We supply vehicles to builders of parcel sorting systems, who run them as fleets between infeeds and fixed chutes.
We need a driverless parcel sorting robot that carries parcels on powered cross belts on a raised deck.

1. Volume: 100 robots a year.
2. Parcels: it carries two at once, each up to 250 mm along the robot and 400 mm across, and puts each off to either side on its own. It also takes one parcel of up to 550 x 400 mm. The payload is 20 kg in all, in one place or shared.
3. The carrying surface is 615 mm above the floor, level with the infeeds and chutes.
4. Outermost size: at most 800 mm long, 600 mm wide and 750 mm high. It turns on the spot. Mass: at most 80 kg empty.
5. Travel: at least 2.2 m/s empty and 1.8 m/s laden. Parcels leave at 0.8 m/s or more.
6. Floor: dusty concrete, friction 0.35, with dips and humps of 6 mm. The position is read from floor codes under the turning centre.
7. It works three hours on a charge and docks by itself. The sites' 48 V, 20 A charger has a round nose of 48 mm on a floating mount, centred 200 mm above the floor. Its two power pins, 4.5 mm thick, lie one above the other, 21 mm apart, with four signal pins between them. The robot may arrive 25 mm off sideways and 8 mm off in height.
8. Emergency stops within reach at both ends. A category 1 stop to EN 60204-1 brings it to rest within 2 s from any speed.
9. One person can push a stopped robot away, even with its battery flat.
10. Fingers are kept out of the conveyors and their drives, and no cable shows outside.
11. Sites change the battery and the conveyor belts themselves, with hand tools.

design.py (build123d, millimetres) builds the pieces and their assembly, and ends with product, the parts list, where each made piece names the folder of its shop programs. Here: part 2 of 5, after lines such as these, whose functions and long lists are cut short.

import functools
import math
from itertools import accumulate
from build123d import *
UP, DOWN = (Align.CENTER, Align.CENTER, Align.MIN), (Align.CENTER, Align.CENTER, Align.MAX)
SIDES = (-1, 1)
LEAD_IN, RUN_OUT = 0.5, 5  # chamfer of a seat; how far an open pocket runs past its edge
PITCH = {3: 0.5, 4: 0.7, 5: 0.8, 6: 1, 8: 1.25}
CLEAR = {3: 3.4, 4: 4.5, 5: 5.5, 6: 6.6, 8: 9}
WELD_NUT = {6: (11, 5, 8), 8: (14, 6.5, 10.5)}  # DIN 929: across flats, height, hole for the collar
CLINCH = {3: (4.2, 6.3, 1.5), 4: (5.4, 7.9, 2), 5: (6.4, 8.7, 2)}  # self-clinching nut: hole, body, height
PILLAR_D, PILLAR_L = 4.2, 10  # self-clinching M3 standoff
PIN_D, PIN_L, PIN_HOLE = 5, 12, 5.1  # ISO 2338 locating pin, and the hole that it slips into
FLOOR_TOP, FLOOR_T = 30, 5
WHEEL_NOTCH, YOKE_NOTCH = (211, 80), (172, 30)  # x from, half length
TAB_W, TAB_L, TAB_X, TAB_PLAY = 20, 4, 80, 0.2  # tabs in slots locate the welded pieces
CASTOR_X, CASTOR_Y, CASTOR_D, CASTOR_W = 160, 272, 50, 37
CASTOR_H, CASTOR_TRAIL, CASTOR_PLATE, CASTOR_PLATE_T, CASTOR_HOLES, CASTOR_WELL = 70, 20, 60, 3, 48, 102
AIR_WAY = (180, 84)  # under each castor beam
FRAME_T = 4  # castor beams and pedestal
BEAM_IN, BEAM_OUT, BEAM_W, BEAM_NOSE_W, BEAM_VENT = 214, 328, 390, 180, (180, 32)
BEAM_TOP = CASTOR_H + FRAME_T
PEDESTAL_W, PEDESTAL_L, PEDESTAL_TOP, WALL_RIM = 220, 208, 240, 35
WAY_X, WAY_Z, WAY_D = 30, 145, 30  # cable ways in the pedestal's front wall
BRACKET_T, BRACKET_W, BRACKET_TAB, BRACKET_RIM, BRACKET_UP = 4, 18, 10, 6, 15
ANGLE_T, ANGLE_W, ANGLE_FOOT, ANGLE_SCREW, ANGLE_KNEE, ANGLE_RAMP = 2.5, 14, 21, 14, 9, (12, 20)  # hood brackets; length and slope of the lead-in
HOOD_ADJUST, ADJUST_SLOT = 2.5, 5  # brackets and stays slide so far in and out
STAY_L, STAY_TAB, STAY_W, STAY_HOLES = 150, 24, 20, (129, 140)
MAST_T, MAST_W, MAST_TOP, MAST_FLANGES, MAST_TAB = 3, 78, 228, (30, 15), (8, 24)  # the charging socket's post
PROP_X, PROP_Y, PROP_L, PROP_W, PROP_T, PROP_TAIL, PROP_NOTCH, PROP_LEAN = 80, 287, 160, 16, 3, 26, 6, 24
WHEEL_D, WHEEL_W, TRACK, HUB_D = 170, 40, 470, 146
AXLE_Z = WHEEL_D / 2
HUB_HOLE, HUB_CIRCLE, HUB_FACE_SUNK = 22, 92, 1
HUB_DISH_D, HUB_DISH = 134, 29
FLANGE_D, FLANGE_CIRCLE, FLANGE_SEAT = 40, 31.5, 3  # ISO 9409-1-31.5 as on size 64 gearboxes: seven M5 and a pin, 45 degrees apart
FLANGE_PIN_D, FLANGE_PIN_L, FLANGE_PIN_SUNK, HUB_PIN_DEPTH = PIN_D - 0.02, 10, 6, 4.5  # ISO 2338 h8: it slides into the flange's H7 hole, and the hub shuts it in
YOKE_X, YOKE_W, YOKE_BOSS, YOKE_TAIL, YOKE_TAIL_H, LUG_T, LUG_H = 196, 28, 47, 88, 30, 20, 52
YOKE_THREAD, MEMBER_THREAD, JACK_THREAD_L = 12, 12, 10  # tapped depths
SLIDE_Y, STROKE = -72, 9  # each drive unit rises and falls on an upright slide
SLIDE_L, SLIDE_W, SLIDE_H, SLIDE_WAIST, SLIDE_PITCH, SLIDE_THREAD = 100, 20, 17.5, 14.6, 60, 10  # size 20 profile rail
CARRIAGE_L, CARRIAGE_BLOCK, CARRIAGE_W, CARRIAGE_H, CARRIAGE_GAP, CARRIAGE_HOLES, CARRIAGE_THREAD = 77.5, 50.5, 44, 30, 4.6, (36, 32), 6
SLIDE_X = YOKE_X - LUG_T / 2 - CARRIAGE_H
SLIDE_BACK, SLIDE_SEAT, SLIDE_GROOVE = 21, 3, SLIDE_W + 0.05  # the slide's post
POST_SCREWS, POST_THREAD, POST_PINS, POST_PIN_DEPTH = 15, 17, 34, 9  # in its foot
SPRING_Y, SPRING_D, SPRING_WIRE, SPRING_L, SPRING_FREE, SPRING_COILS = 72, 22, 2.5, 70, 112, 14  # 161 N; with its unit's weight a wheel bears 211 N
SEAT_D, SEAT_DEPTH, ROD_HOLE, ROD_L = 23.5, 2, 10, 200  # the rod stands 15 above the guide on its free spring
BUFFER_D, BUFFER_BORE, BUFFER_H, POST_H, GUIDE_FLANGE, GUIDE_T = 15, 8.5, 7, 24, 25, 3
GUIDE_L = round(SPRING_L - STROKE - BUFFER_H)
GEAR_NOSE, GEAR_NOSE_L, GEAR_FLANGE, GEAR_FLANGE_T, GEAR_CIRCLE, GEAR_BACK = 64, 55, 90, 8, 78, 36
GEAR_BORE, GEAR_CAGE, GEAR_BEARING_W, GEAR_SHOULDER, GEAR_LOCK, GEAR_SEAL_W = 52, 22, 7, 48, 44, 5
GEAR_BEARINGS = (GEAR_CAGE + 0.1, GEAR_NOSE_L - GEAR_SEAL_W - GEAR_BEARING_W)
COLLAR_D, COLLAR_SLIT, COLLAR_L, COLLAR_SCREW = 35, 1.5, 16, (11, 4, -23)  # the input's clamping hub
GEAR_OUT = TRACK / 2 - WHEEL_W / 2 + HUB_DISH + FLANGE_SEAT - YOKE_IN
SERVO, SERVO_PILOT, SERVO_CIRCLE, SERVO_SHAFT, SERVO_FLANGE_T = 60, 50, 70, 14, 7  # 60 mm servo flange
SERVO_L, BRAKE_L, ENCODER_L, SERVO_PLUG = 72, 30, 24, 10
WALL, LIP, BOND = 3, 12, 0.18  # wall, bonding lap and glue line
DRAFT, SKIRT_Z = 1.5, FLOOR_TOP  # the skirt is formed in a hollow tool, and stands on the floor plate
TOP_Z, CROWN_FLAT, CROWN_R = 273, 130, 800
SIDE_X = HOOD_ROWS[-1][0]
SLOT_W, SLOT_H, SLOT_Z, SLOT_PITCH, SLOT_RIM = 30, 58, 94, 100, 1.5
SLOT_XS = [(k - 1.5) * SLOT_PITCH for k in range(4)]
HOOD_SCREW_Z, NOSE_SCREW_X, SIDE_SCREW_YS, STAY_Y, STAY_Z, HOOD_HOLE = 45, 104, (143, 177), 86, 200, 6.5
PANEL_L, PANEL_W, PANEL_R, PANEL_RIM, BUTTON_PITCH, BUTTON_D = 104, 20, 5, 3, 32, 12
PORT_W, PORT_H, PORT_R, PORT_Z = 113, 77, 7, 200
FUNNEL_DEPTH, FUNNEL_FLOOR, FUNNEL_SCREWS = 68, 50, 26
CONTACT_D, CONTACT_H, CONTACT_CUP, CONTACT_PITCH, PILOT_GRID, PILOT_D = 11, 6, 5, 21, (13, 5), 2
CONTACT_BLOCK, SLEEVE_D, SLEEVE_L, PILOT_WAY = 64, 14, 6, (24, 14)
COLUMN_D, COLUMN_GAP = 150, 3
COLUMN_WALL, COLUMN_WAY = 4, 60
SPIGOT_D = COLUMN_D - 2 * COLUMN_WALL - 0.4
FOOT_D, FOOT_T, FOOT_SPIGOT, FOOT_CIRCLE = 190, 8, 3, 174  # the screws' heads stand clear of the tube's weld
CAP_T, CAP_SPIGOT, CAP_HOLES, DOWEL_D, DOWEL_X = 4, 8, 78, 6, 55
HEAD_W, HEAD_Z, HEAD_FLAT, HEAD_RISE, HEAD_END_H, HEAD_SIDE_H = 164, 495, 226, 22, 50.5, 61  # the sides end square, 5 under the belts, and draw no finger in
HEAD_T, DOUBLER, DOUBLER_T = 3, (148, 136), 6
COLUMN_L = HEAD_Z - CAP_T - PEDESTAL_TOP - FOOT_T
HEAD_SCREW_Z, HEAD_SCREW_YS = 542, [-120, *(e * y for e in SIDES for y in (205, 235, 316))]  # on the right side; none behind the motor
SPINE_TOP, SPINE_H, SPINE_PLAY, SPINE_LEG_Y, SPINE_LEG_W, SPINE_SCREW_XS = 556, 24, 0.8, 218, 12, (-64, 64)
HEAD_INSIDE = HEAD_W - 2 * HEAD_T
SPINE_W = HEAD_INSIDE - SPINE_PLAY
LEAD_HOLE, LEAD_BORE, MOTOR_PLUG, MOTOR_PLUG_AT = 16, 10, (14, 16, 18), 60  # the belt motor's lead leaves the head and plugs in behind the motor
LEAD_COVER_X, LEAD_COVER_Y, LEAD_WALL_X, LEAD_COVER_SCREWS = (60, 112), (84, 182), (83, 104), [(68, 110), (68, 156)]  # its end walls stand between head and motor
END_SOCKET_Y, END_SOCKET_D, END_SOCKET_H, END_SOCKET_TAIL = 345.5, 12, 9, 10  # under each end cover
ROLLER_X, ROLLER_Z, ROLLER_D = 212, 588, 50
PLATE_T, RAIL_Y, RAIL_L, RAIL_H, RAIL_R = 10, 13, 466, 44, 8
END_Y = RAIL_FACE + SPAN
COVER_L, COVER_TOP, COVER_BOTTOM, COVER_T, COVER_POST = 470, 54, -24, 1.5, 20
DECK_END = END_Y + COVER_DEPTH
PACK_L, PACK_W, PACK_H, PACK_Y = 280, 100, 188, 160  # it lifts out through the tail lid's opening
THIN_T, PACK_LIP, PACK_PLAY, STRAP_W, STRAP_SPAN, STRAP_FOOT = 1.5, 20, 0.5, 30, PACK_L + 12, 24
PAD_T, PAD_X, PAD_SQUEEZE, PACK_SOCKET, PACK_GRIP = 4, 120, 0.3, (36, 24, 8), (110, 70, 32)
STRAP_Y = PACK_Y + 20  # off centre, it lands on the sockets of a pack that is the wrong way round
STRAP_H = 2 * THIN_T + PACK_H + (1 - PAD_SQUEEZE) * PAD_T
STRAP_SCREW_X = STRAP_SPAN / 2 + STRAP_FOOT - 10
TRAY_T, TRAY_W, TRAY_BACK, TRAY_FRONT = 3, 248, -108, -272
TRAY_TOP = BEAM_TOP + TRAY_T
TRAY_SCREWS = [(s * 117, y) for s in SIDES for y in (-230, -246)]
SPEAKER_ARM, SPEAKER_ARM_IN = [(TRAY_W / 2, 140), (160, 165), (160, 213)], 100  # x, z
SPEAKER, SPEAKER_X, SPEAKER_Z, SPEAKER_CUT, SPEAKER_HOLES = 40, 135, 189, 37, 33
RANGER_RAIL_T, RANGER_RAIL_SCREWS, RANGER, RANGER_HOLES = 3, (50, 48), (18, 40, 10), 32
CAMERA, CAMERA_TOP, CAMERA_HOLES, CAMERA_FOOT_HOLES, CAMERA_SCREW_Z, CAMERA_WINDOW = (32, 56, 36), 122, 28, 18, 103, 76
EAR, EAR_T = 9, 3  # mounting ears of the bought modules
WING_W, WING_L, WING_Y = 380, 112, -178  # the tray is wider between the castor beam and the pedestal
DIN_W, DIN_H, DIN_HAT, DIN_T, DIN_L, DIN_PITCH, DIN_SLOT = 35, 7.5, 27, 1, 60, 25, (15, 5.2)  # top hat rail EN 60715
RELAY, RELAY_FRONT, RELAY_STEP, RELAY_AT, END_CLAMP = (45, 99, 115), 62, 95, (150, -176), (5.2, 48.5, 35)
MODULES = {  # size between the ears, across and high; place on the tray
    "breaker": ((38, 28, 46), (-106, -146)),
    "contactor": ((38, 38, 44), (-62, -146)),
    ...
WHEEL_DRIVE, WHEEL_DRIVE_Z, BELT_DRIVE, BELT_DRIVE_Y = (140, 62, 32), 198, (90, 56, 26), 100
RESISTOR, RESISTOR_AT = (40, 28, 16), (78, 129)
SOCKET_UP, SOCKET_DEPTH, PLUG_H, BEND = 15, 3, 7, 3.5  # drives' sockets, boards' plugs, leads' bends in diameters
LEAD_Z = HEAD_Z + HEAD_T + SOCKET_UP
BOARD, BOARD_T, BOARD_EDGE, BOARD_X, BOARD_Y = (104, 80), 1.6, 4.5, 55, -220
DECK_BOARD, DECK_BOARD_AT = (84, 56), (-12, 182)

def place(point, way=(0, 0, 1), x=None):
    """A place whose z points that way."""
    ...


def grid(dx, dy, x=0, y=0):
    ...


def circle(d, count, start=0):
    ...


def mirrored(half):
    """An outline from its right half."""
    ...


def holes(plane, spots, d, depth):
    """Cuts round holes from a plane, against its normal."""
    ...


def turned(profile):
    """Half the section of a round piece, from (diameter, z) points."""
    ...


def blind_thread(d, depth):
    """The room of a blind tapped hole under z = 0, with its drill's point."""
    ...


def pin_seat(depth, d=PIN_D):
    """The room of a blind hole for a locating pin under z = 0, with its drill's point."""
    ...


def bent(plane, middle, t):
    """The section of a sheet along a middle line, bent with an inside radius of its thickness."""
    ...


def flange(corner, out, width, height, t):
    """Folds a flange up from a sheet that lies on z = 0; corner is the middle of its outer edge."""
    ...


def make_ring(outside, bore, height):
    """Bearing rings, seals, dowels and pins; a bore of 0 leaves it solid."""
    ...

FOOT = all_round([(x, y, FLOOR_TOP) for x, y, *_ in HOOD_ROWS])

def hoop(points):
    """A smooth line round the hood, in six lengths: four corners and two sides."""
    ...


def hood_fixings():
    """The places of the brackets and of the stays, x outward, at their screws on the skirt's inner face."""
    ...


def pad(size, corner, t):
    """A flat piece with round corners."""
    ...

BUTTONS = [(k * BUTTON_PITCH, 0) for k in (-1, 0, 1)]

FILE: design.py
@functools.cache
def make_button_panel():
    with BuildPart() as panel:
        with BuildSketch():
            RectangleRounded(PANEL_L + 2 * PANEL_RIM, PANEL_W + 2 * PANEL_RIM, PANEL_R + PANEL_RIM)
        extrude(amount=1.5)
        with BuildSketch():
            RectangleRounded(PANEL_L - 0.5, PANEL_W - 0.5, PANEL_R)
        extrude(amount=-WALL)
        with BuildSketch():  # the buttons lie sunk
            RectangleRounded(PANEL_L - 4, PANEL_W - 4, PANEL_R - 1)
        extrude(amount=1.5, mode=Mode.SUBTRACT)
        holes(Plane.XY, BUTTONS, BUTTON_D + 0.3, WALL)
    return panel.part


@functools.cache
def make_push_button():
    with BuildPart() as button:
        revolve(turned([(0, -18), (10, -18), (10, -12), (BUTTON_D, -12), (BUTTON_D, 0), (14, 0), (13, 1.5), (9, 1.5), (9, 1.8), (0, 1.8)]), Axis.Z)
        with Locations(*[(s * 2.5, 0, -18) for s in SIDES]):
            Box(0.5, 2, 5, align=DOWN)
    return button.part


# Chassis: one weldment of laser-cut and folded steel. Its pieces stand on the floor plate at z = 0.

SLIDES = [place((s * SLIDE_X, SLIDE_Y, AXLE_Z), (s, 0, 0), (0, 0, 1)) for s in SIDES]
POST_FOOT = place((FLOOR_TOP - AXLE_Z, 0, -SLIDE_BACK / 2), (-1, 0, 0), (0, 1, 0))
POST_SCREW_SPOTS, POST_PIN_SPOTS = circle(POST_SCREWS, 2), circle(POST_PINS, 2)
FOOT_PINS = circle(FOOT_CIRCLE, 2, 90)


@functools.cache
def make_floor_plate():
    with BuildPart() as plate:
        with BuildSketch():
            add(Face(Wire(hoop([Vector(p.X, p.Y) for p in FOOT]))))
            for x, half in (WHEEL_NOTCH, YOKE_NOTCH):
                with Locations(*[(s * (x + SIDE_X / 2), 0) for s in SIDES]):
                    RectangleRounded(SIDE_X, 2 * half, 5, mode=Mode.SUBTRACT)
            with GridLocations(2 * CASTOR_X, 2 * CASTOR_Y, 2, 2):
                Circle(CASTOR_WELL / 2, mode=Mode.SUBTRACT)
            with GridLocations(0, 2 * CASTOR_Y, 1, 2):
                RectangleRounded(*AIR_WAY, 20, mode=Mode.SUBTRACT)
            RectangleRounded(CAMERA_WINDOW, CAMERA_WINDOW, 8, mode=Mode.SUBTRACT)
            for apart in (PEDESTAL_L - FRAME_T, 2 * BEAM_IN + FRAME_T):
                with GridLocations(2 * TAB_X, apart, 2, 2):
                    Rectangle(TAB_W + TAB_PLAY, FRAME_T + TAB_PLAY, mode=Mode.SUBTRACT)
            with Locations(*[bracket * Pos(-ANGLE_SCREW, 0, -HOOD_SCREW_Z) for bracket in hood_fixings()[0]]):
                SlotCenterToCenter(2 * HOOD_ADJUST, ADJUST_SLOT, mode=Mode.SUBTRACT)
        extrude(amount=-FLOOR_T)
        for s, slide in zip(SIDES, SLIDES):
            under_post = Plane(Pos(0, 0, -FLOOR_TOP - FLOOR_T) * slide * POST_FOOT)
            holes(under_post, POST_SCREW_SPOTS, CLEAR[8], FLOOR_T)
            holes(under_post, POST_PIN_SPOTS, PIN_D, FLOOR_T)
            holes(Plane.XY, [(s * YOKE_X, SPRING_Y)], CLEAR[8], FLOOR_T)
            holes(Plane.XY, [(s * STRAP_SCREW_X, STRAP_Y)], 6, FLOOR_T)
    return plate.part


@functools.cache
def make_castor_beam():
    """Bridges two castor wells; the swivel axes lie on y = 0."""
    top, half, lean = BEAM_TOP - FLOOR_TOP, FRAME_T / 2, math.radians(PROP_LEAN)
    prop_way = round(2 * (BRACKET_UP + FRAME_T) * math.tan(lean) + PROP_W / math.cos(lean), 1)
    back, nose = CASTOR_Y - BEAM_IN, CASTOR_Y - BEAM_OUT
    with BuildPart() as beam:
        extrude(bent(Plane.YZ, [(back - half, 0), (back - half, top - half), (nose + half, top - half), (nose + half, 0)], FRAME_T), amount=BEAM_W / 2, both=True)
        with BuildSketch():
            Polygon(*mirrored([(BEAM_NOSE_W / 2, nose), (BEAM_NOSE_W / 2, nose + 12), (BEAM_NOSE_W / 2 + 10, nose + 22), (BEAM_W / 2, nose + 22), (BEAM_W / 2, back)]), align=None)
        extrude(amount=top, mode=Mode.INTERSECT)
        with Locations(*[(s * TAB_X, back - half) for s in SIDES]):
            Box(TAB_W, FRAME_T, TAB_L, align=DOWN)
        with BuildSketch(Plane.XY.offset(top)):  # slots for the socket post, the prop's lug, the prop's tail and the air
            with Locations(*[(s * (MAST_W - MAST_T) / 2, CASTOR_Y + TRAY_FRONT - sum(MAST_TAB) / 2) for s in SIDES]):
                Rectangle(MAST_T + 4 * TAB_PLAY, MAST_TAB[1] - MAST_TAB[0] + TAB_PLAY)
            with Locations((-PROP_X, CASTOR_Y - PROP_Y)):
                Rectangle(BRACKET_T + TAB_PLAY, BRACKET_TAB + TAB_PLAY, align=(Align.MAX, Align.CENTER))
                Rectangle(PROP_T + 1, prop_way, align=(Align.MIN, Align.CENTER))
            with Locations((0, back / 2 - FRAME_T)):
                SlotOverall(*BEAM_VENT)
        extrude(amount=-FRAME_T, mode=Mode.SUBTRACT)
        for s in SIDES:
            holes(Plane.XY.offset(top), grid(CASTOR_HOLES, CASTOR_HOLES, s * CASTOR_X), WELD_NUT[6][2], FRAME_T)
        holes(Plane.XY.offset(top), [(x, y + CASTOR_Y) for x, y in TRAY_SCREWS], 4, FRAME_T)
        holes(Plane.XY.offset(top), [(x, nose / 2 + 2 * FRAME_T) for x in (0, 70)], BEAM_VENT[1], FRAME_T)
        holes(Plane.XZ.offset(-nose), [(s * RANGER_RAIL_SCREWS[0], RANGER_RAIL_SCREWS[1] - FLOOR_TOP) for s in SIDES], 4, FRAME_T)
    return beam.part


def ears(size, x=0, y=0, along=(1, 0)):
    """The two screw holes of a bought module."""
    return [(x + s * along[0] * (size[0] + EAR) / 2, y + s * along[1] * (size[0] + EAR) / 2) for s in SIDES]


def stay_threads(end):
    """The tapped holes for the stays in the pedestal's front or rear wall."""
    screws = [(stay * Pos(-along, 0)).position for stay in hood_fixings()[1] for along in STAY_HOLES]
    return [(round(p.X, 2), round(p.Z - FLOOR_TOP, 2)) for p in screws if end * p.Y > 0]


@functools.cache
def make_pedestal():
    """Carries the column over the wheel motors."""
    top, y, front = PEDESTAL_TOP - FLOOR_TOP, (PEDESTAL_L - FRAME_T) / 2, Plane.XZ.offset(PEDESTAL_L / 2)
    with BuildPart() as pedestal:
        extrude(bent(Plane.YZ, [(-y, 0), (-y, top - FRAME_T / 2), (PEDESTAL_L / 2, top - FRAME_T / 2)], FRAME_T), amount=PEDESTAL_W / 2, both=True)
        with Locations(*[(s * TAB_X, -y) for s in SIDES]):
            Box(TAB_W, FRAME_T, TAB_L, align=DOWN)
        with Locations(*[(s * TAB_X, y, top) for s in SIDES]):  # notches for the rear wall
            Box(TAB_W + TAB_PLAY, FRAME_T, FRAME_T, align=DOWN, mode=Mode.SUBTRACT)
        holes(Plane.XY.offset(top), [(0, 0)], COLUMN_WAY + 6, FRAME_T)
        holes(Plane.XY.offset(top), circle(FOOT_CIRCLE, 6), WELD_NUT[8][2], FRAME_T)
        holes(Plane.XY.offset(top), FOOT_PINS, PIN_HOLE, FRAME_T)
        holes(front, stay_threads(-1), 4, FRAME_T)
        holes(front, [(s * WAY_X, WAY_Z - FLOOR_TOP) for s in SIDES], WAY_D, FRAME_T)
        holes(front, [(s * CAMERA_FOOT_HOLES / 2, CAMERA_SCREW_Z - FLOOR_TOP) for s in SIDES], CLEAR[4], FRAME_T)
        holes(front, ears(WHEEL_DRIVE, y=WHEEL_DRIVE_Z - FLOOR_TOP) + ears(RESISTOR, RESISTOR_AT[0], RESISTOR_AT[1] - FLOOR_TOP), 4, FRAME_T)
    return pedestal.part


@functools.cache
def make_pedestal_wall():
    height = PEDESTAL_TOP - FLOOR_TOP - FRAME_T
    with BuildPart() as wall:
        with BuildSketch():
            with Locations((0, height / 2)):
                Rectangle(PEDESTAL_W, height)
                with GridLocations(2 * TAB_X, 0, 2, 1):
                    Rectangle(TAB_W, height + 2 * (TAB_L - LEAD_IN))
                RectangleRounded(PEDESTAL_W - 2 * WALL_RIM, height - 2 * WALL_RIM, WALL_RIM, mode=Mode.SUBTRACT)
        extrude(amount=FRAME_T)
        holes(Plane.XY.offset(FRAME_T), stay_threads(1), 4, FRAME_T)
    return wall.part


@functools.cache
def make_hood_bracket():
    """An angle whose foot is screwed over a slot and whose tip leads the skirt in; the hood's screw enters along -x at the origin."""
    half, floor, (ramp, slope) = ANGLE_T / 2, FLOOR_TOP - HOOD_SCREW_Z, ANGLE_RAMP
    heel, knee = (Vector(-half - z * math.tan(math.radians(DRAFT)), z) for z in (floor + half, ANGLE_KNEE))
    with BuildPart() as bracket:
        extrude(bent(Plane.XZ, [(-ANGLE_FOOT, heel.Y), heel, knee, knee + Vector(0, ramp).rotate(Axis.Z, DRAFT + slope)], ANGLE_T), amount=ANGLE_W / 2, both=True)
        holes(Plane(Rot(0, 90 - DRAFT, 0)).offset(1), [(0, 0)], 4, ANGLE_T + 2)
        holes(Plane.XY.offset(floor + ANGLE_T), [(-ANGLE_SCREW, 0)], 4, ANGLE_T)
    return bracket.part


@functools.cache
def make_prop_lug():
    """A lug that stands with its tab in a slot; its screw enters along -z at the origin."""
    foot = -BRACKET_UP
    with BuildPart() as bracket:
        with BuildSketch() as outline:
            Polygon(*mirrored([(BRACKET_TAB / 2, foot - TAB_L), (BRACKET_TAB / 2, foot), (BRACKET_W / 2, foot), (BRACKET_W / 2, BRACKET_RIM)]), align=None)
            fillet(outline.vertices().group_by(Axis.Y)[-1], 4)
            Circle(2, mode=Mode.SUBTRACT)
        extrude(amount=-BRACKET_T)
    return bracket.part


@functools.cache
def make_hood_prop():
    """Leans inward, clamped by its thumb screw. Slackened, it tips outward past centre until its tail meets the end of
    the beam's slot, and its notch takes the edge of the raised skirt."""
    with BuildPart() as prop:
        with BuildSketch() as outline:
            Polygon(*mirrored([(1.5, PROP_L), (PROP_W / 2 - 1.5, PROP_L + PROP_NOTCH), (PROP_W / 2, PROP_L + PROP_NOTCH), (PROP_W / 2, -PROP_TAIL)][::-1]), align=None)
            fillet(outline.vertices().group_by(Axis.Y)[0], 1)
            Circle(CLEAR[4] / 2, mode=Mode.SUBTRACT)
        extrude(amount=PROP_T)
    return prop.part


@functools.cache
def make_socket_post():
    """A channel on the front castor beam: it carries the contact block and takes the charger's push."""
    x, back, tip, face = (MAST_W - MAST_T) / 2, TRAY_FRONT + MAST_T, BEAM_TOP - TAB_L, Plane.XZ.offset(-TRAY_FRONT)
    low, high, near, far = (TRAY_FRONT - ahead for ahead in (*MAST_FLANGES, *MAST_TAB))
    with BuildPart() as post:
        extrude(bent(Plane.XY, mirrored([(x, low), (x, back - MAST_T / 2)]), MAST_T), amount=MAST_TOP, dir=(0, 0, 1))
        with BuildSketch(Plane.YZ):
            Polygon((back, BEAM_TOP), (back, MAST_TOP), (high, MAST_TOP), (low, BEAM_TOP), (far, BEAM_TOP), (far, tip), (near, tip), (near, BEAM_TOP), align=None)
        extrude(amount=MAST_W, both=True, mode=Mode.INTERSECT)
        with BuildSketch(face):
            with Locations((0, PORT_Z)):
                SlotCenterToCenter(CONTACT_PITCH, SLEEVE_D + 0.4, rotation=90)
                RectangleRounded(*PILOT_WAY, 3)
        extrude(amount=-MAST_T, mode=Mode.SUBTRACT)
        holes(face, grid(FUNNEL_SCREWS, FUNNEL_SCREWS, 0, PORT_Z), 3, MAST_T)
    return post.part


STAY_WALL = PEDESTAL_L / 2 - FRAME_T - STAY_Y


@functools.cache
def make_hood_stay():
    """Reaches from a pedestal wall to the skirt; its screw enters along -x at the origin."""
    wall, half = STAY_WALL, BRACKET_T / 2
    with BuildPart() as stay:
        extrude(bent(Plane.XY, [(-STAY_L, wall - half), (-half, wall - half), (-half, wall - STAY_TAB)], BRACKET_T), amount=STAY_W / 2, both=True)
        holes(Plane.YZ, [(0, 0)], 4, BRACKET_T)
        with BuildSketch(Plane.XZ.offset(-wall)):
            with Locations((-sum(STAY_HOLES) / 2, 0)):
                SlotCenterToCenter(STAY_HOLES[1] - STAY_HOLES[0] + 2 * HOOD_ADJUST, CLEAR[4])
        extrude(amount=BRACKET_T, mode=Mode.SUBTRACT)
    return stay.part


CASTOR_AXLE = (0, -CASTOR_TRAIL, CASTOR_D / 2 - CASTOR_H)


@functools.cache
def make_castor_plate():
    with BuildPart() as plate:
        with BuildSketch():
            RectangleRounded(CASTOR_PLATE, CASTOR_PLATE, 5)
        extrude(amount=-CASTOR_PLATE_T)
        holes(Plane.XY, grid(CASTOR_HOLES, CASTOR_HOLES), CLEAR[6], CASTOR_PLATE_T)
        revolve(turned([(0, 0), (44, 0), (44, -8), (10, -8), (10, -13), (0, -13)]), Axis.Z)  # ball race and king pin
    return plate.part


@functools.cache
def make_castor_fork():
    _, y, z = CASTOR_AXLE
    with BuildPart() as fork:
        with BuildSketch(Plane.YZ):  # web between the twin wheels
            Polygon((y - 9, z), (y + 7, z - 5), (18, -15), (-20, -15), align=None)
            with Locations((y, z)):
                Circle(10)
                Circle(4.05, mode=Mode.SUBTRACT)
        extrude(amount=3, both=True)
        revolve(turned([(0, -16), (44, -16), (44, -8.1), (10.1, -8.1), (10.1, -13.1), (0, -13.1)]), Axis.Z)
    return fork.part


@functools.cache
def make_castor_wheel():
    edge = CASTOR_W / 2
    half = [(0, edge - 2), (38, edge - 2), (40, edge), (CASTOR_D - 3, edge), (CASTOR_D, edge - 1.5), (CASTOR_D, 4.5), (CASTOR_D - 3, 3.2), (8, 3.2)]
    with BuildPart() as wheel:
        revolve(turned(half + [(d, -z) for d, z in reversed(half)]), Axis.Z)
    return wheel.part


# Drive units. Gearbox, motor and wheel lie along z, which points outward; so does the slide's z, and its x points up.
# An upright slide takes the drive's torque, so driving and braking leave the wheel's load as the spring sets it.

SLIDE_SCREWS = [(s * SLIDE_PITCH / 2, 0) for s in SIDES]
LUG_SCREWS = grid(*CARRIAGE_HOLES[::-1], SLIDE_Y)
FLANGE_PIN, *FLANGE_SCREWS = circle(FLANGE_CIRCLE, 8)


@functools.cache
def make_slide_post():
    """Stands on two pins in the floor plate; the rail lies in its groove, on z = 0."""
    with BuildPart() as post:
        with Locations((SLIDE_L / 2, 0, SLIDE_SEAT)):
            Box(SLIDE_L / 2 + AXLE_Z - FLOOR_TOP, CARRIAGE_W, SLIDE_BACK + SLIDE_SEAT, align=(Align.MAX, Align.CENTER, Align.MAX))
        Box(2 * SLIDE_L, SLIDE_GROOVE, SLIDE_SEAT, align=UP, mode=Mode.SUBTRACT)
        holes(Plane.XY, SLIDE_SCREWS, CLEAR[6], SLIDE_BACK)
        for spots, room in ((POST_SCREW_SPOTS, blind_thread(8, POST_THREAD)), (POST_PIN_SPOTS, pin_seat(POST_PIN_DEPTH))):
            with Locations(*[POST_FOOT * Pos(*spot) for spot in spots]):
                add(room, mode=Mode.SUBTRACT)
    return post.part


def slide_section(play):
    """The profile rail's section with its ball tracks, grown by the play."""
    side, waist = SLIDE_W / 2 + play, SLIDE_WAIST / 2 + play
    with BuildSketch(Plane.YZ) as section:
        Polygon(*mirrored([(side, 0), (side, 8), (waist, 10), (waist, 12), (side, 14), (side, SLIDE_H + play)]), align=None)
    return section.sketch


@functools.cache
def make_slide_rail():
    with BuildPart() as rail:
        extrude(slide_section(0), amount=SLIDE_L / 2, both=True)
        holes(Plane.XY.offset(SLIDE_THREAD), SLIDE_SCREWS, 6, SLIDE_THREAD)
    return rail.part


@functools.cache
def make_slide_carriage():
    height = CARRIAGE_H - CARRIAGE_GAP
    with BuildPart() as carriage:
        with Locations((0, 0, CARRIAGE_GAP)):
            Box(CARRIAGE_BLOCK, CARRIAGE_W, height, align=UP)
            Box(CARRIAGE_L, CARRIAGE_W - 1.5, height - 1.5, align=UP)  # end caps
        extrude(slide_section(0.05), amount=CARRIAGE_L / 2, both=True, mode=Mode.SUBTRACT)
        holes(Plane.XY.offset(CARRIAGE_H), grid(*CARRIAGE_HOLES), 5, CARRIAGE_THREAD)
    return carriage.part


def yoke_outline():
    """The yoke from the side, about the wheel's axis: its lug lies ahead, its tail behind."""
    with BuildSketch() as outline:
        Circle(YOKE_BOSS)
        Rectangle(CARRIAGE_W / 2 - SLIDE_Y, LUG_H, align=(Align.MAX, Align.CENTER))
        Rectangle(YOKE_TAIL, YOKE_TAIL_H, align=(Align.MIN, Align.CENTER))
        fillet(outline.vertices().filter_by(lambda v: abs(v.X) < YOKE_BOSS), 10)
        fillet(outline.vertices().filter_by(lambda v: abs(v.X) > SPRING_Y), 2)
    return outline.sketch


@functools.cache
def make_drive_yoke():
    """Holds the gearbox. It is stepped and tapped from both faces, so that one yoke serves left and right."""
    with BuildPart() as yoke:
        with BuildSketch(Plane.YZ):
            add(yoke_outline())
            Circle(GEAR_NOSE / 2, mode=Mode.SUBTRACT)
        extrude(amount=YOKE_W / 2, both=True)
        chamfer(yoke.edges().filter_by(lambda e: e.is_closed), LEAD_IN)
        with Locations(*[(s * YOKE_W / 2, SLIDE_Y) for s in SIDES]):  # the carriage's side lies against the step
            Box(YOKE_W - LUG_T, CARRIAGE_W, LUG_H, mode=Mode.SUBTRACT)
        holes(Plane.YZ.offset(LUG_T / 2), LUG_SCREWS, CLEAR[5], LUG_T)
        holes(Plane.YZ.offset(YOKE_W / 2), circle(GEAR_CIRCLE, 4), 5 - PITCH[5], YOKE_W)
        for face in (YOKE_W / 2, YOKE_THREAD - YOKE_W / 2):
            holes(Plane.YZ.offset(face), circle(GEAR_CIRCLE, 4), 5, YOKE_THREAD)
        with Locations((0, SPRING_Y, YOKE_TAIL_H / 2)):
            CounterBoreHole(ROD_HOLE / 2, SEAT_D / 2, SEAT_DEPTH, YOKE_TAIL_H)
    return yoke.part


@functools.cache
def make_spring():
    with BuildPart() as spring:
        Cylinder(SPRING_D / 2, SPRING_L, align=UP)
        Hole(SPRING_D / 2 - SPRING_WIRE)
    return spring.part


GUIDE_PROFILE = [(GUIDE_FLANGE, GUIDE_T), (GUIDE_FLANGE, 0), (BUFFER_D, 0), (BUFFER_D, LEAD_IN - GUIDE_L), (BUFFER_D - 1, -GUIDE_L)]


@functools.cache
def make_spring_guide():
    with BuildPart() as guide:
        revolve(turned([(BUFFER_BORE, GUIDE_T), *GUIDE_PROFILE, (BUFFER_BORE, -GUIDE_L)]), Axis.Z)
    return guide.part


@functools.cache
def make_buffer():
    with BuildPart() as buffer:
        Cylinder(BUFFER_D / 2, BUFFER_H, align=UP)
        Hole(BUFFER_BORE / 2)
    return buffer.part


def square(z, size, corner):
    """A motor's square section with cut corners."""
    with BuildSketch(Plane.XY.offset(z)) as outline:
        Rectangle(size, size)
        chamfer(outline.vertices(), corner)
    return outline.sketch


def notched_square(z, size, notch):
    """A motor's square section with a way for a screw at each corner."""
    with BuildSketch(Plane.XY.offset(z)) as outline:
        Rectangle(size, size)
        with GridLocations(size, size, 2, 2):
            RectangleRounded(2 * notch, 2 * notch, notch / 2, mode=Mode.SUBTRACT)
    return outline.sketch


@functools.cache
def make_gearbox_housing():
    with BuildPart() as housing:
        revolve(turned([(0, -GEAR_FLANGE_T), (GEAR_FLANGE, -GEAR_FLANGE_T), (GEAR_FLANGE, 0), (GEAR_NOSE - 0.04, 0), (GEAR_NOSE - 0.04, GEAR_NOSE_L - 1), (GEAR_NOSE - 2, GEAR_NOSE_L), (0, GEAR_NOSE_L)]), Axis.Z)
        extrude(square(0, SERVO, 3), amount=-GEAR_BACK)
        revolve(turned([(0, -GEAR_BACK), (SERVO_PILOT, -GEAR_BACK), (SERVO_PILOT, 3.5 - GEAR_BACK), (COLLAR_D + 1, 3.5 - GEAR_BACK), (COLLAR_D + 1, 0), (GEAR_BORE, 0), (GEAR_BORE, GEAR_NOSE_L), (0, GEAR_NOSE_L)]), Axis.Z, mode=Mode.SUBTRACT)
        with Locations((0, 0, GEAR_BEARINGS[0] + GEAR_BEARING_W)):  # shoulder between the bearings
            add(make_ring(GEAR_BORE, GEAR_SHOULDER, GEAR_BEARINGS[1] - GEAR_BEARINGS[0] - GEAR_BEARING_W))
        holes(Plane.XY, circle(GEAR_CIRCLE, 4), CLEAR[5], GEAR_FLANGE_T)
        holes(Plane.XY.offset(12 - GEAR_BACK), circle(SERVO_CIRCLE, 4, 45), 5, 12)
        holes(Plane.ZX.offset(SERVO / 2), [COLLAR_SCREW[::-2]], 8, SERVO / 2)  # the key's way to the clamping screw
    return housing.part

@functools.cache
def make_gearbox_carrier():
    with BuildPart() as carrier:
        cage = GEAR_BORE - 2
        revolve(turned([(0, GEAR_CAGE), (12.2, GEAR_CAGE), (12.2, 1), (cage, 1), (cage, GEAR_CAGE), (FLANGE_D - 0.04, GEAR_CAGE), (FLANGE_D - 0.04, GEAR_OUT - LEAD_IN), (FLANGE_D - 1, GEAR_OUT), (0, GEAR_OUT)]), Axis.Z)
        with Locations((0, 0, GEAR_NOSE_L - GEAR_SEAL_W + 0.1)):  # lock ring, on which the seal runs
            Cylinder(GEAR_LOCK / 2 - 0.02, GEAR_SEAL_W, align=UP)
        holes(Plane.XY.offset(GEAR_OUT), FLANGE_SCREWS, 5, 11)
        holes(Plane.XY.offset(GEAR_OUT), [FLANGE_PIN], PIN_D, FLANGE_PIN_SUNK)
    return carrier.part


@functools.cache
def make_gearbox_sun():
    with BuildPart() as sun:
        revolve(turned([(0, -5), (SERVO_SHAFT, -5), (SERVO_SHAFT, 5 - GEAR_BACK), (COLLAR_D, 5 - GEAR_BACK), (COLLAR_D, -1), (12, -1), (12, GEAR_CAGE - 1), (0, GEAR_CAGE - 1)]), Axis.Z)
        with Locations((0, 0, 5 - GEAR_BACK)):
            Box(COLLAR_D, COLLAR_SLIT, COLLAR_L, align=(Align.MIN, Align.CENTER, Align.MIN), mode=Mode.SUBTRACT)
        seat = COLLAR_SCREW[1]
        for y, d, depth in ((COLLAR_D, 7.4, COLLAR_D - seat), (seat, CLEAR[4], seat), (0, 4, COLLAR_D)):
            holes(Plane.ZX.offset(y), [COLLAR_SCREW[::-2]], d, depth)
    return sun.part


def servo_plug(z):
    """Where a keyed socket stands on top of the servo."""
    return (0, SERVO / 2 + SERVO_PLUG, z)


@functools.cache
def make_servo_stator():
    with BuildPart() as stator:
        extrude(square(0, SERVO, 3), amount=-SERVO_FLANGE_T)
        extrude(notched_square(0, SERVO, 10.5), amount=-SERVO_L)
        Cylinder(SERVO_PILOT / 2 - 0.02, 3, align=UP)
        with Locations(servo_plug(12 - SERVO_L)):
            Box(18, SERVO_PLUG, 16, align=(Align.CENTER, Align.MAX, Align.CENTER))
        holes(Plane.XY, circle(SERVO_CIRCLE, 4, 45), CLEAR[5], SERVO_FLANGE_T)
        holes(Plane.XY.offset(-9), [(0, 0)], 34, SERVO_L - 16)
        Hole(SERVO_SHAFT / 2 + 0.05)
    return stator.part


@functools.cache
def make_servo_rotor():
    tail, disc = 5 - SERVO_L - BRAKE_L - ENCODER_L, -SERVO_L - 5
    with BuildPart() as rotor:
        revolve(turned([(0, 30), (SERVO_SHAFT, 30), (SERVO_SHAFT, -9.1), (33, -9.1), (33, 7.1 - SERVO_L), (SERVO_SHAFT, 7.1 - SERVO_L), (SERVO_SHAFT, disc), (44, disc), (44, disc - 3), (9, disc - 3), (9, tail + 6), (30, tail + 6), (30, tail + 5), (0, tail + 5)]), Axis.Z)
    return rotor.part


@functools.cache
def make_servo_brake():
    with BuildPart() as brake:
        extrude(notched_square(0, SERVO, 10.5), amount=-BRAKE_L)
        with Locations(servo_plug(-BRAKE_L / 2)):
            Box(12, SERVO_PLUG, 10, align=(Align.CENTER, Align.MAX, Align.CENTER))
        CounterBoreHole(4.7, 23, 8.2)
    return brake.part


@functools.cache
def make_servo_encoder():
    with BuildPart() as encoder:
        extrude(notched_square(0, SERVO, 10.5), amount=-ENCODER_L)
        with Locations(servo_plug(-ENCODER_L / 2)):
            Box(16, SERVO_PLUG, 12, align=(Align.CENTER, Align.MAX, Align.CENTER))
        holes(Plane.XY, [(0, 0)], 40, ENCODER_L - 4)
    return encoder.part


HUB_FACE = WHEEL_W - HUB_FACE_SUNK
HUB_BACK = [(HUB_DISH_D, 0), (HUB_DISH_D, HUB_DISH - 3), (HUB_DISH_D - 6, HUB_DISH), (FLANGE_D + 1, HUB_DISH), (FLANGE_D, HUB_DISH + LEAD_IN), (FLANGE_D, HUB_DISH + FLANGE_SEAT)]


@functools.cache
def make_wheel_hub():
    with BuildPart() as hub:
        revolve(turned([*HUB_BACK, (0, HUB_DISH + FLANGE_SEAT), (0, HUB_FACE), (HUB_DISH_D, HUB_FACE), (HUB_DISH_D, WHEEL_W), (HUB_D, WHEEL_W), (HUB_D, 0)]), Axis.Z)
        holes(Plane.XY.offset(HUB_FACE), circle(HUB_CIRCLE, 6), HUB_HOLE, HUB_FACE)
        holes(Plane.XY.offset(HUB_FACE), FLANGE_SCREWS, CLEAR[5], HUB_FACE)
        with Locations(place((*FLANGE_PIN, HUB_DISH + FLANGE_SEAT), (0, 0, -1))):
            add(pin_seat(HUB_PIN_DEPTH, PIN_HOLE), mode=Mode.SUBTRACT)
    return hub.part


@functools.cache
def make_tread():
    r, crown_drop = WHEEL_D / 2, 1
    with BuildPart() as tread:
        with BuildSketch(Plane.XZ) as section:
            Polygon((HUB_D / 2, 0), (r - crown_drop, 0), (r, WHEEL_W / 2), (r - crown_drop, WHEEL_W), (HUB_D / 2, WHEEL_W), align=None)
            fillet(section.vertices().group_by(Axis.X)[1], 4)
        revolve(axis=Axis.Z)
    return tread.part


# Electrics of the base: all under the hood


@functools.cache
def make_battery():
    with BuildPart() as pack:
        Box(PACK_L, PACK_W, PACK_H, align=UP)
        fillet(pack.edges(), 4)
        with Locations(*[(s * (PACK_L / 2 - 25), 16 - PACK_W / 2, PACK_H) for s in SIDES]):  # load and charge sockets
            Box(*PACK_SOCKET, align=UP)
        with Locations((0, 0, PACK_H)):  # a sunk handle
            Box(*PACK_GRIP, align=DOWN, mode=Mode.SUBTRACT)
            Box(PACK_GRIP[0], 20, 10, align=DOWN)
    return pack.part


@functools.cache
def make_battery_tray():
    x, y = (size / 2 + PACK_PLAY + THIN_T for size in (PACK_L, PACK_W))
    with BuildPart() as tray:
        with BuildSketch() as floor:
            Rectangle(2 * x - 4 * THIN_T, 2 * y - 4 * THIN_T)
            chamfer(floor.vertices(), 2 * THIN_T)
            RectangleRounded(PACK_L - 50, PACK_W - 50, 10, mode=Mode.SUBTRACT)
        extrude(amount=THIN_T)
        for s in SIDES:
            flange((s * x, 0, 0), (s, 0, 0), 2 * y - 8 * THIN_T, PACK_LIP, THIN_T)
            flange((0, s * y, 0), (0, s, 0), 2 * x - 8 * THIN_T, PACK_LIP, THIN_T)
    return tray.part


@functools.cache
def make_battery_strap():
    half = THIN_T / 2
    with BuildPart() as strap:
        extrude(bent(Plane.XZ, mirrored([(STRAP_SPAN / 2 + STRAP_FOOT, half), (STRAP_SPAN / 2, half), (STRAP_SPAN / 2, STRAP_H - half)]), THIN_T), amount=STRAP_W / 2, both=True)
        holes(Plane.XY.offset(THIN_T), [(s * STRAP_SCREW_X, 0) for s in SIDES], CLEAR[6], THIN_T)
    return strap.part


@functools.cache
def make_battery_pad():
    return pad((STRAP_W, STRAP_W), 3, PAD_T)


def board_holes(size, x=0, y=0):
    return grid(size[0] - 2 * BOARD_EDGE, size[1] - 2 * BOARD_EDGE, x, y)


TRAY_PILLARS = [spot for s in SIDES for spot in board_holes(BOARD, s * BOARD_X, BOARD_Y)]
MODULE_SCREWS = [spot for size, at in MODULES.values() for spot in ears(size, *at, along=(0, 1))]
DIN_SCREWS = [(RELAY_AT[0] + s * ((DIN_PITCH + DIN_SLOT[0]) / 2 - 3), RELAY_AT[1]) for s in SIDES]
SPEAKER_SCREWS = [spot for s in SIDES for spot in grid(SPEAKER_HOLES, SPEAKER_HOLES, s * SPEAKER_X, SPEAKER_Z)]


@functools.cache
def make_electronics_tray():
    """Lies on the front castor beam and a leg of its own; two arms hold the speakers behind the grilles."""
    half, top, face = TRAY_T / 2, Plane.XY.offset(TRAY_TOP), Plane.XZ.offset(-TRAY_FRONT)
    with BuildPart() as tray:
        middle = [(TRAY_BACK - half, FLOOR_TOP), (TRAY_BACK - half, TRAY_TOP - half), (TRAY_FRONT + half, TRAY_TOP - half), (TRAY_FRONT + half, SPEAKER_ARM[-1][1])]
        extrude(bent(Plane.YZ, middle, TRAY_T), amount=TRAY_W, both=True)
        with BuildSketch(Plane.XZ) as front:
            Polygon(*mirrored([(TRAY_W / 2, FLOOR_TOP), *SPEAKER_ARM]), align=None)
            fillet(front.vertices(), 4)
        extrude(amount=-TRAY_FRONT, mode=Mode.INTERSECT)
        with Locations((0, WING_Y, BEAM_TOP)):
            add(pad((WING_W, WING_L), 4, TRAY_T))
        with Locations((0, TRAY_FRONT, BEAM_TOP)):  # room for the socket post and the prop
            Box(2 * SPEAKER_ARM_IN, 5 * TRAY_T, TOP_Z, align=UP, mode=Mode.SUBTRACT)
        holes(face, [(s * SPEAKER_X, SPEAKER_Z) for s in SIDES], SPEAKER_CUT, TRAY_T)
        holes(face, SPEAKER_SCREWS, 3, TRAY_T)
        holes(top, TRAY_SCREWS, CLEAR[4], TRAY_T)
        holes(top, TRAY_PILLARS, PILLAR_D, TRAY_T)
        holes(top, MODULE_SCREWS + DIN_SCREWS, CLINCH[4][0], TRAY_T)
    return tray.part


def board(size):
    with BuildPart() as bare:
        with BuildSketch():
            RectangleRounded(*size, 2)
        extrude(amount=BOARD_T)
        holes(Plane.XY.offset(BOARD_T), board_holes(size), 3.2, BOARD_T)
    return bare.part


def make_power_board():
    return board(BOARD)


def make_controller_board():
    return board(BOARD)


def make_deck_board():
    return board(DECK_BOARD)


def module_foot(size, screw=4):
    """The base of a bought module, with its two ears."""
    with BuildSketch() as outline:
        RectangleRounded(size[0] + 2 * EAR, size[1], 3)
        with Locations(*ears(size)):
            Circle(CLEAR[screw] / 2, mode=Mode.SUBTRACT)
    return outline.sketch


@functools.cache
def make_switchgear(name):
    """Breaker or contactor, with two studs on top."""
    size = MODULES[name][0]
    with BuildPart() as unit:
        extrude(module_foot(size), amount=EAR_T)
        with BuildSketch():
            RectangleRounded(*size[:2], 16 if name == "contactor" else 3)
        extrude(amount=size[2] - 8)
        with Locations(*[(s * 9, 0) for s in SIDES]):
            Cylinder(3, size[2], align=UP)
        if name == "breaker":  # its lever, drawn in one with it
            with Locations((0, -9)):
                Box(6, 6, size[2] + 10, align=UP)
    return unit.part


@functools.cache
def make_fuse_block():
    size = MODULES["fuse block"][0]
    with BuildPart() as block:
        extrude(module_foot(size), amount=EAR_T)
        Box(*size, align=UP)
        with Locations(*[(12 * k, -2, size[2]) for k in (-1, 0, 1)]):  # blade fuses
            Box(11, 4, 6, align=UP)
    return block.part


@functools.cache
def make_brake_resistor():
    with BuildPart() as resistor:
        extrude(module_foot(RESISTOR), amount=EAR_T)
        Box(*RESISTOR, align=UP)
    return resistor.part


@functools.cache
def make_din_rail():
    hat, lip = DIN_HAT / 2, DIN_H - DIN_T
    with BuildPart() as rail:
        with BuildSketch(Plane.YZ):
            Polygon(*mirrored([(hat, 0), (hat, lip), (DIN_W / 2, lip), (DIN_W / 2, DIN_H), (hat - DIN_T, DIN_H), (hat - DIN_T, DIN_T)]), align=None)
        extrude(amount=DIN_L / 2, both=True)
        with BuildSketch():
            with GridLocations(DIN_PITCH, 0, DIN_L // DIN_PITCH, 1):
                SlotOverall(*DIN_SLOT)
        extrude(amount=DIN_T, mode=Mode.SUBTRACT)
    return rail.part


def rail_unit(width, flank):
    """A housing with this half outline, whose two claws snap under the lips of a top hat rail."""
    edge, lip = DIN_W / 2, DIN_H - DIN_T
    claw = [(edge, DIN_H), (edge, lip), (edge - 0.6, lip), (edge + 0.3, lip - 2.5), (edge + 1.2, lip - 2.5), (edge + 1.2, DIN_H + 12), (edge + 2.4, DIN_H + 12), (edge + 2.4, lip - 2.5)]
    with BuildPart() as unit:
        with BuildSketch(Plane.YZ):
            Polygon(*mirrored([*claw, (flank[0][0], lip - 2.5), *flank]), align=None)
            with Locations(*[(s * (edge - 0.5), DIN_H + 6) for s in SIDES]):
                Rectangle(1, 12, mode=Mode.SUBTRACT)
        extrude(amount=width / 2, both=True)
    return unit.part


@functools.cache
def make_safety_relay():
    """A row of keyed plug-in terminals lies on each shoulder."""
    width, length, height = RELAY
    return rail_unit(width, [(y / 2, DIN_H + z) for y, z in ((length, RELAY_STEP), (RELAY_FRONT, RELAY_STEP), (RELAY_FRONT, height))])


@functools.cache
def make_end_clamp():
    width, length, height = END_CLAMP
    return rail_unit(width, [(length / 2, height)])


@functools.cache
def make_standby_battery():
    size = MODULES["standby battery"][0]
    with BuildPart() as battery:
        extrude(module_foot(size), amount=EAR_T)
        add(pad(size[:2], 3, size[2]))
    return battery.part


@functools.cache
def make_release_switch():
    size = MODULES["release switch"][0]
    with BuildPart() as switch:
        extrude(module_foot(size), amount=EAR_T)
        add(pad(size[:2], 3, size[2]))
        holes(Plane.XY.offset(size[2]), [(0, 0)], 8.1, 15)
    return switch.part


@functools.cache
def make_release_knob():
    with BuildPart() as knob:
        revolve(turned([(0, -15), (8, -15), (8, 0.1), (28, 0.1), (28, 6), (0, 6)]), Axis.Z)
        with Locations((0, 0, 6)):
            add(pad((34, 9), 3, 16))
    return knob.part


@functools.cache
def make_radio():
    size = MODULES["radio"][0]
    with BuildPart() as radio:
        extrude(module_foot(size), amount=EAR_T)
        Box(*size, align=UP)
        with Locations((-8, -14, size[2])):  # aerial
            Cone(4.5, 3, 60, align=UP)
    return radio.part


@functools.cache
def make_motor_drive(size, screw):
    with BuildPart() as drive:
        extrude(module_foot(size, screw), amount=EAR_T)
        Box(*size, align=UP)
        with Locations((0, 0, size[2])):  # cooling fins
            with GridLocations(8, 0, int(size[0] / 8) - 3, 1):
                Box(5, size[1], 5, align=DOWN, mode=Mode.SUBTRACT)
        with Locations((0, 0, SOCKET_UP)):  # a row of keyed sockets in each side
            with GridLocations(size[0], 0, 2, 1):
                Box(2 * SOCKET_DEPTH, size[1] - 10, 9, mode=Mode.SUBTRACT)
            with GridLocations(0, size[1], 1, 2):
                Box(size[0] - 10, 2 * SOCKET_DEPTH, 9, mode=Mode.SUBTRACT)
    return drive.part


@functools.cache
def make_speaker():
    with BuildPart() as speaker:
        with BuildSketch():
            RectangleRounded(SPEAKER, SPEAKER, 3)
        extrude(amount=1)
        revolve(turned([(0, 0), (SPEAKER_CUT - 1, 0), (24, -8), (30, -8), (30, -18), (0, -18)]), Axis.Z)
        revolve(turned([(0, 1), (34, 1), (12, -5), (0, -3)]), Axis.Z, mode=Mode.SUBTRACT)
        holes(Plane.XY.offset(1), grid(SPEAKER_HOLES, SPEAKER_HOLES), 3.2, 1)
    return speaker.part


RANGER_SCREWS = [(x, s * RANGER_HOLES / 2) for x in SLOT_XS for s in SIDES]


@functools.cache
def make_ranger_rail():
    """Holds four rangers behind the skirt's slots, whose middles lie on y = 0."""
    x, z = RANGER_RAIL_SCREWS
    end, half = SLOT_XS[-1] + 12, RANGER[1] / 2 + 3
    with BuildPart() as rail:
        with BuildSketch() as outline:
            Polygon(*mirrored([(x + 12, z - SLOT_Z - 10), (x + 30, -half), (end, -half), (end, half)]), align=None)
            fillet(outline.vertices(), 4)
        extrude(amount=RANGER_RAIL_T)
        top = Plane.XY.offset(RANGER_RAIL_T)
        holes(top, [(s * x, z - SLOT_Z) for s in SIDES], CLEAR[4], RANGER_RAIL_T)
        holes(top, RANGER_SCREWS, 3, RANGER_RAIL_T)
        holes(top, [(at, 0) for at in SLOT_XS], 12, RANGER_RAIL_T)
    return rail.part


@functools.cache
def make_ranger():
    with BuildPart() as ranger:
        with BuildSketch():
            RectangleRounded(*RANGER[:2], 4)
        extrude(amount=2)
        Box(RANGER[0], 24, RANGER[2], align=UP)
        Box(8, 5, 6, align=DOWN)  # socket
        holes(Plane.XY.offset(RANGER[2]), [(0, s * 6) for s in SIDES], 9, 1)
        holes(Plane.XY.offset(2), [(0, s * RANGER_HOLES / 2) for s in SIDES], 3.2, 2)
    return ranger.part


CAMERA_SCREWS = [(0, s * CAMERA_HOLES / 2) for s in SIDES]


@functools.cache
def make_camera():
    """Looks down between the two encoders, at the point about which the robot turns."""
    with BuildPart() as camera:
        Box(*CAMERA, align=DOWN)
        chamfer(camera.edges().filter_by(Axis.Z), 4)
        with Locations((0, 0, -CAMERA[2])):  # lens in its ring light
            Cylinder(15, 6, align=DOWN)
            Cylinder(9, 6, align=DOWN, mode=Mode.SUBTRACT)
            Cylinder(7, 8, align=DOWN)
        holes(Plane.XY, CAMERA_SCREWS, 4, 7)
    return camera.part


@functools.cache
def make_camera_bracket():
    wall, half, drop = FRAME_T - PEDESTAL_L / 2, BRACKET_T / 2, CAMERA_SCREW_Z - CAMERA_TOP
    with BuildPart() as bracket:
        extrude(bent(Plane.YZ, [(CAMERA_HOLES / 2 + 8, half), (wall + half, half), (wall + half, drop - 8)], BRACKET_T), amount=CAMERA[0] / 2, both=True)
        holes(Plane.XY.offset(BRACKET_T), CAMERA_SCREWS, CLEAR[4], BRACKET_T)
        holes(Plane.XZ.offset(-wall), [(s * CAMERA_FOOT_HOLES / 2, drop) for s in SIDES], 4, BRACKET_T)
    return bracket.part


# Column and head


@functools.cache
def make_column_tube():
    with BuildPart() as tube:
        Cylinder(COLUMN_D / 2, COLUMN_L, align=UP)
        Hole(COLUMN_D / 2 - COLUMN_WALL)
    return tube.part


def spigot_profile(outside, t, spigot):
    return [(outside, 0), (outside, t), (SPIGOT_D, t), (SPIGOT_D, t + spigot - 1), (SPIGOT_D - 2, t + spigot)]


def way_profile(height):
    """The cable way through a column flange, with both edges broken."""
    return [(COLUMN_WAY + 3, height), (COLUMN_WAY, height - 1.5), (COLUMN_WAY, 1.5), (COLUMN_WAY + 3, 0)]


@functools.cache
def make_column_foot():
    with BuildPart() as foot:
        revolve(turned(spigot_profile(FOOT_D, FOOT_T, FOOT_SPIGOT) + way_profile(FOOT_T + FOOT_SPIGOT)), Axis.Z)
        holes(Plane.XY.offset(FOOT_T), circle(FOOT_CIRCLE, 6), CLEAR[8], FOOT_T)
        holes(Plane.XY.offset(FOOT_T), FOOT_PINS, PIN_D, FOOT_T)
    return foot.part


DOWELS = [(s * DOWEL_X, 0) for s in SIDES]


@functools.cache
def make_column_cap():
    height = CAP_T + CAP_SPIGOT
    with BuildPart() as cap:
        revolve(turned(spigot_profile(COLUMN_D, CAP_T, CAP_SPIGOT) + way_profile(height)), Axis.Z)
        holes(Plane.XY.offset(height), grid(CAP_HOLES, CAP_HOLES), 8, height)
        holes(Plane.XY.offset(height), DOWELS, DOWEL_D, height)
    return cap.part


PLATE_MIDDLES = (RAIL_Y + PLATE_T / 2, END_Y + PLATE_T / 2)
BELT_DRIVE_SCREWS = [spot for e in SIDES for spot in ears(BELT_DRIVE, y=e * BELT_DRIVE_Y)]


@functools.cache
def make_column_head():
    """A trough as long as the deck: the floor slopes up to each end wall, between two folded sides."""
    slope, half, top = math.atan(HEAD_RISE / (DECK_END - HEAD_FLAT)), HEAD_T / 2, Plane.XY.offset(HEAD_T)
    knee, end, fold = HEAD_FLAT - half * math.tan(slope / 2), DECK_END - half, HEAD_FLAT - 18
    with BuildPart() as head:
        floor = mirrored([(end, HEAD_END_H), (end, half + (end - knee) * math.tan(slope)), (knee, half)])
        extrude(bent(Plane.YZ, floor, HEAD_T), amount=HEAD_INSIDE / 2 - 0.5, both=True)
        with Locations(*[(s * HEAD_W / 2, 0) for s in SIDES]):  # bend zones and their reliefs
            Box(4 * HEAD_T, 2 * fold, 2 * HEAD_T, mode=Mode.SUBTRACT)
        with GridLocations(HEAD_W, 2 * fold + HEAD_T, 2, 2):
            Box(6 * HEAD_T, HEAD_T, 2 * HEAD_T, mode=Mode.SUBTRACT)
        for s in SIDES:
            flange((s * HEAD_W / 2, 0, 0), (s, 0, 0), 2 * fold, HEAD_SIDE_H, HEAD_T)
            side = Plane((s * HEAD_W / 2, 0, 0), (0, s, 0), (s, 0, 0))
            with BuildSketch(side):
                lap = DECK_END - COVER_T - 1
                Polygon(*mirrored([(HEAD_FLAT + 2 * HEAD_T / math.tan(slope), 2 * HEAD_T), (DECK_END, HEAD_RISE), (DECK_END, HEAD_END_H), (lap, HEAD_END_H), (lap, HEAD_SIDE_H)]), align=None)
            extrude(amount=-HEAD_T)
            holes(side, [(y, HEAD_SCREW_Z - HEAD_Z) for y in HEAD_SCREW_YS], CLEAR[4], HEAD_T)
            holes(side, [(BELT_DRIVE_Y, LEAD_Z - HEAD_Z)], LEAD_HOLE, HEAD_T)
        holes(top, [(0, 0)], COLUMN_WAY + 6, HEAD_T)
        holes(top, grid(CAP_HOLES, CAP_HOLES), CLEAR[8], HEAD_T)
        holes(top, DOWELS, DOWEL_D + 0.1, HEAD_T)
        holes(top, BELT_DRIVE_SCREWS, 3, HEAD_T)
        holes(top, [(e * x, e * y) for e in SIDES for x, y in LEAD_COVER_SCREWS], CLINCH[4][0], HEAD_T)
        holes(top, board_holes(DECK_BOARD, *DECK_BOARD_AT), PILLAR_D, HEAD_T)
    return head.part


@functools.cache
def make_head_doubler():
    """Clamps the head's floor to the column, out to the side walls."""
    top = Plane.XY.offset(DOUBLER_T)
    with BuildPart() as doubler:
        add(pad(DOUBLER, 6, DOUBLER_T))
        for spots, d in (([(0, 0)], COLUMN_WAY + 6), (grid(CAP_HOLES, CAP_HOLES), CLEAR[8]), (DOWELS, DOWEL_D + 0.5)):
            holes(top, spots, d, DOUBLER_T)
    return doubler.part


@functools.cache
def make_lead_cover():
    """Hangs under the head's floor and hides a belt motor's lead and plug from below and at both ends."""
    (near, far), (start, end) = LEAD_COVER_X, LEAD_COVER_Y
    with BuildPart() as cover:
        with BuildSketch():
            with Locations(((near + far) / 2, (start + end) / 2)):
                RectangleRounded(far - near, end - start - 4 * COVER_T, 3)
        extrude(amount=COVER_T)
        for y, out in zip(LEAD_COVER_Y, SIDES):
            flange((sum(LEAD_WALL_X) / 2, y, 0), (0, out, 0), LEAD_WALL_X[1] - LEAD_WALL_X[0], HEAD_SIDE_H + COVER_T, COVER_T)
        holes(Plane.XY.offset(COVER_T), LEAD_COVER_SCREWS, CLEAR[4], COVER_T)
    return cover.part


PLATE_SCREWS = [(x, -y) for y in PLATE_MIDDLES for x in SPINE_SCREW_XS]
END_SOCKETS = [(0, e * END_SOCKET_Y) for e in SIDES]


@functools.cache
def make_deck_spine():
    """The head's lid, on which both conveyors stand; its top lies on z = 0, and four legs land on the head's floor."""
    x, leg, end = (SPINE_W - HEAD_T) / 2, SPINE_TOP - HEAD_Z - HEAD_T, DECK_END - HEAD_T - 0.5
    near, far = (SPINE_LEG_Y + s * SPINE_LEG_W / 2 for s in SIDES)
    with BuildPart() as spine:
        extrude(bent(Plane.XZ, mirrored([(x, -leg), (x, -HEAD_T / 2)]), HEAD_T), amount=end, both=True)
        with BuildSketch(Plane.YZ):
            Polygon(*mirrored([(near - 6, -SPINE_H), (near, -leg), (far, -leg), (far + 6, -SPINE_H), (end, -SPINE_H), (end, 0)]), align=None)
        extrude(amount=SPINE_W, both=True, mode=Mode.INTERSECT)
        for e in SIDES:
            holes(Plane.XY, [(at, e * y) for at, y in PLATE_SCREWS], CLINCH[5][0], HEAD_T)
            holes(Plane.XY, [(0, e * PLATE_MIDDLES[0])], PIN_HOLE, HEAD_T)
        with BuildSketch():  # an end plate's pin has play along the deck
            with GridLocations(0, 2 * PLATE_MIDDLES[1], 1, 2):
                SlotCenterToCenter(2, PIN_HOLE + 0.1, rotation=90)
        extrude(amount=-HEAD_T, mode=Mode.SUBTRACT)
        holes(Plane.XY, END_SOCKETS, END_SOCKET_D + 0.2, HEAD_T)
        for s in SIDES:
            holes(Plane((s * SPINE_W / 2, 0, 0), (0, s, 0), (s, 0, 0)), [(y, HEAD_SCREW_Z - SPINE_TOP) for y in HEAD_SCREW_YS], CLINCH[4][0], HEAD_T)
    return spine.part


@functools.cache
def make_end_socket():
    """Takes the plug of an end cover's stop button and light barriers; its flange lies under the spine, on z = 0."""
    with BuildPart() as socket:
        revolve(turned([(0, -END_SOCKET_TAIL), (10, -END_SOCKET_TAIL), (10, -2.5), (15, -2.5), (15, 0), (END_SOCKET_D, 0), (END_SOCKET_D, END_SOCKET_H), (8, END_SOCKET_H), (8, 2), (5.5, 2), (5.5, END_SOCKET_H), (0, END_SOCKET_H)]), Axis.Z)
        with Locations((2.5, 0, 2)):  # keyway
            Box(1, 1, END_SOCKET_H, align=UP, mode=Mode.SUBTRACT)
    return socket.part


# Conveyor, twice in the deck. Plates lie with the rollers' axes on y = 0, the driven one at -x; z points away from the column.

FOOT_DROP = ROLLER_Z - SPINE_TOP
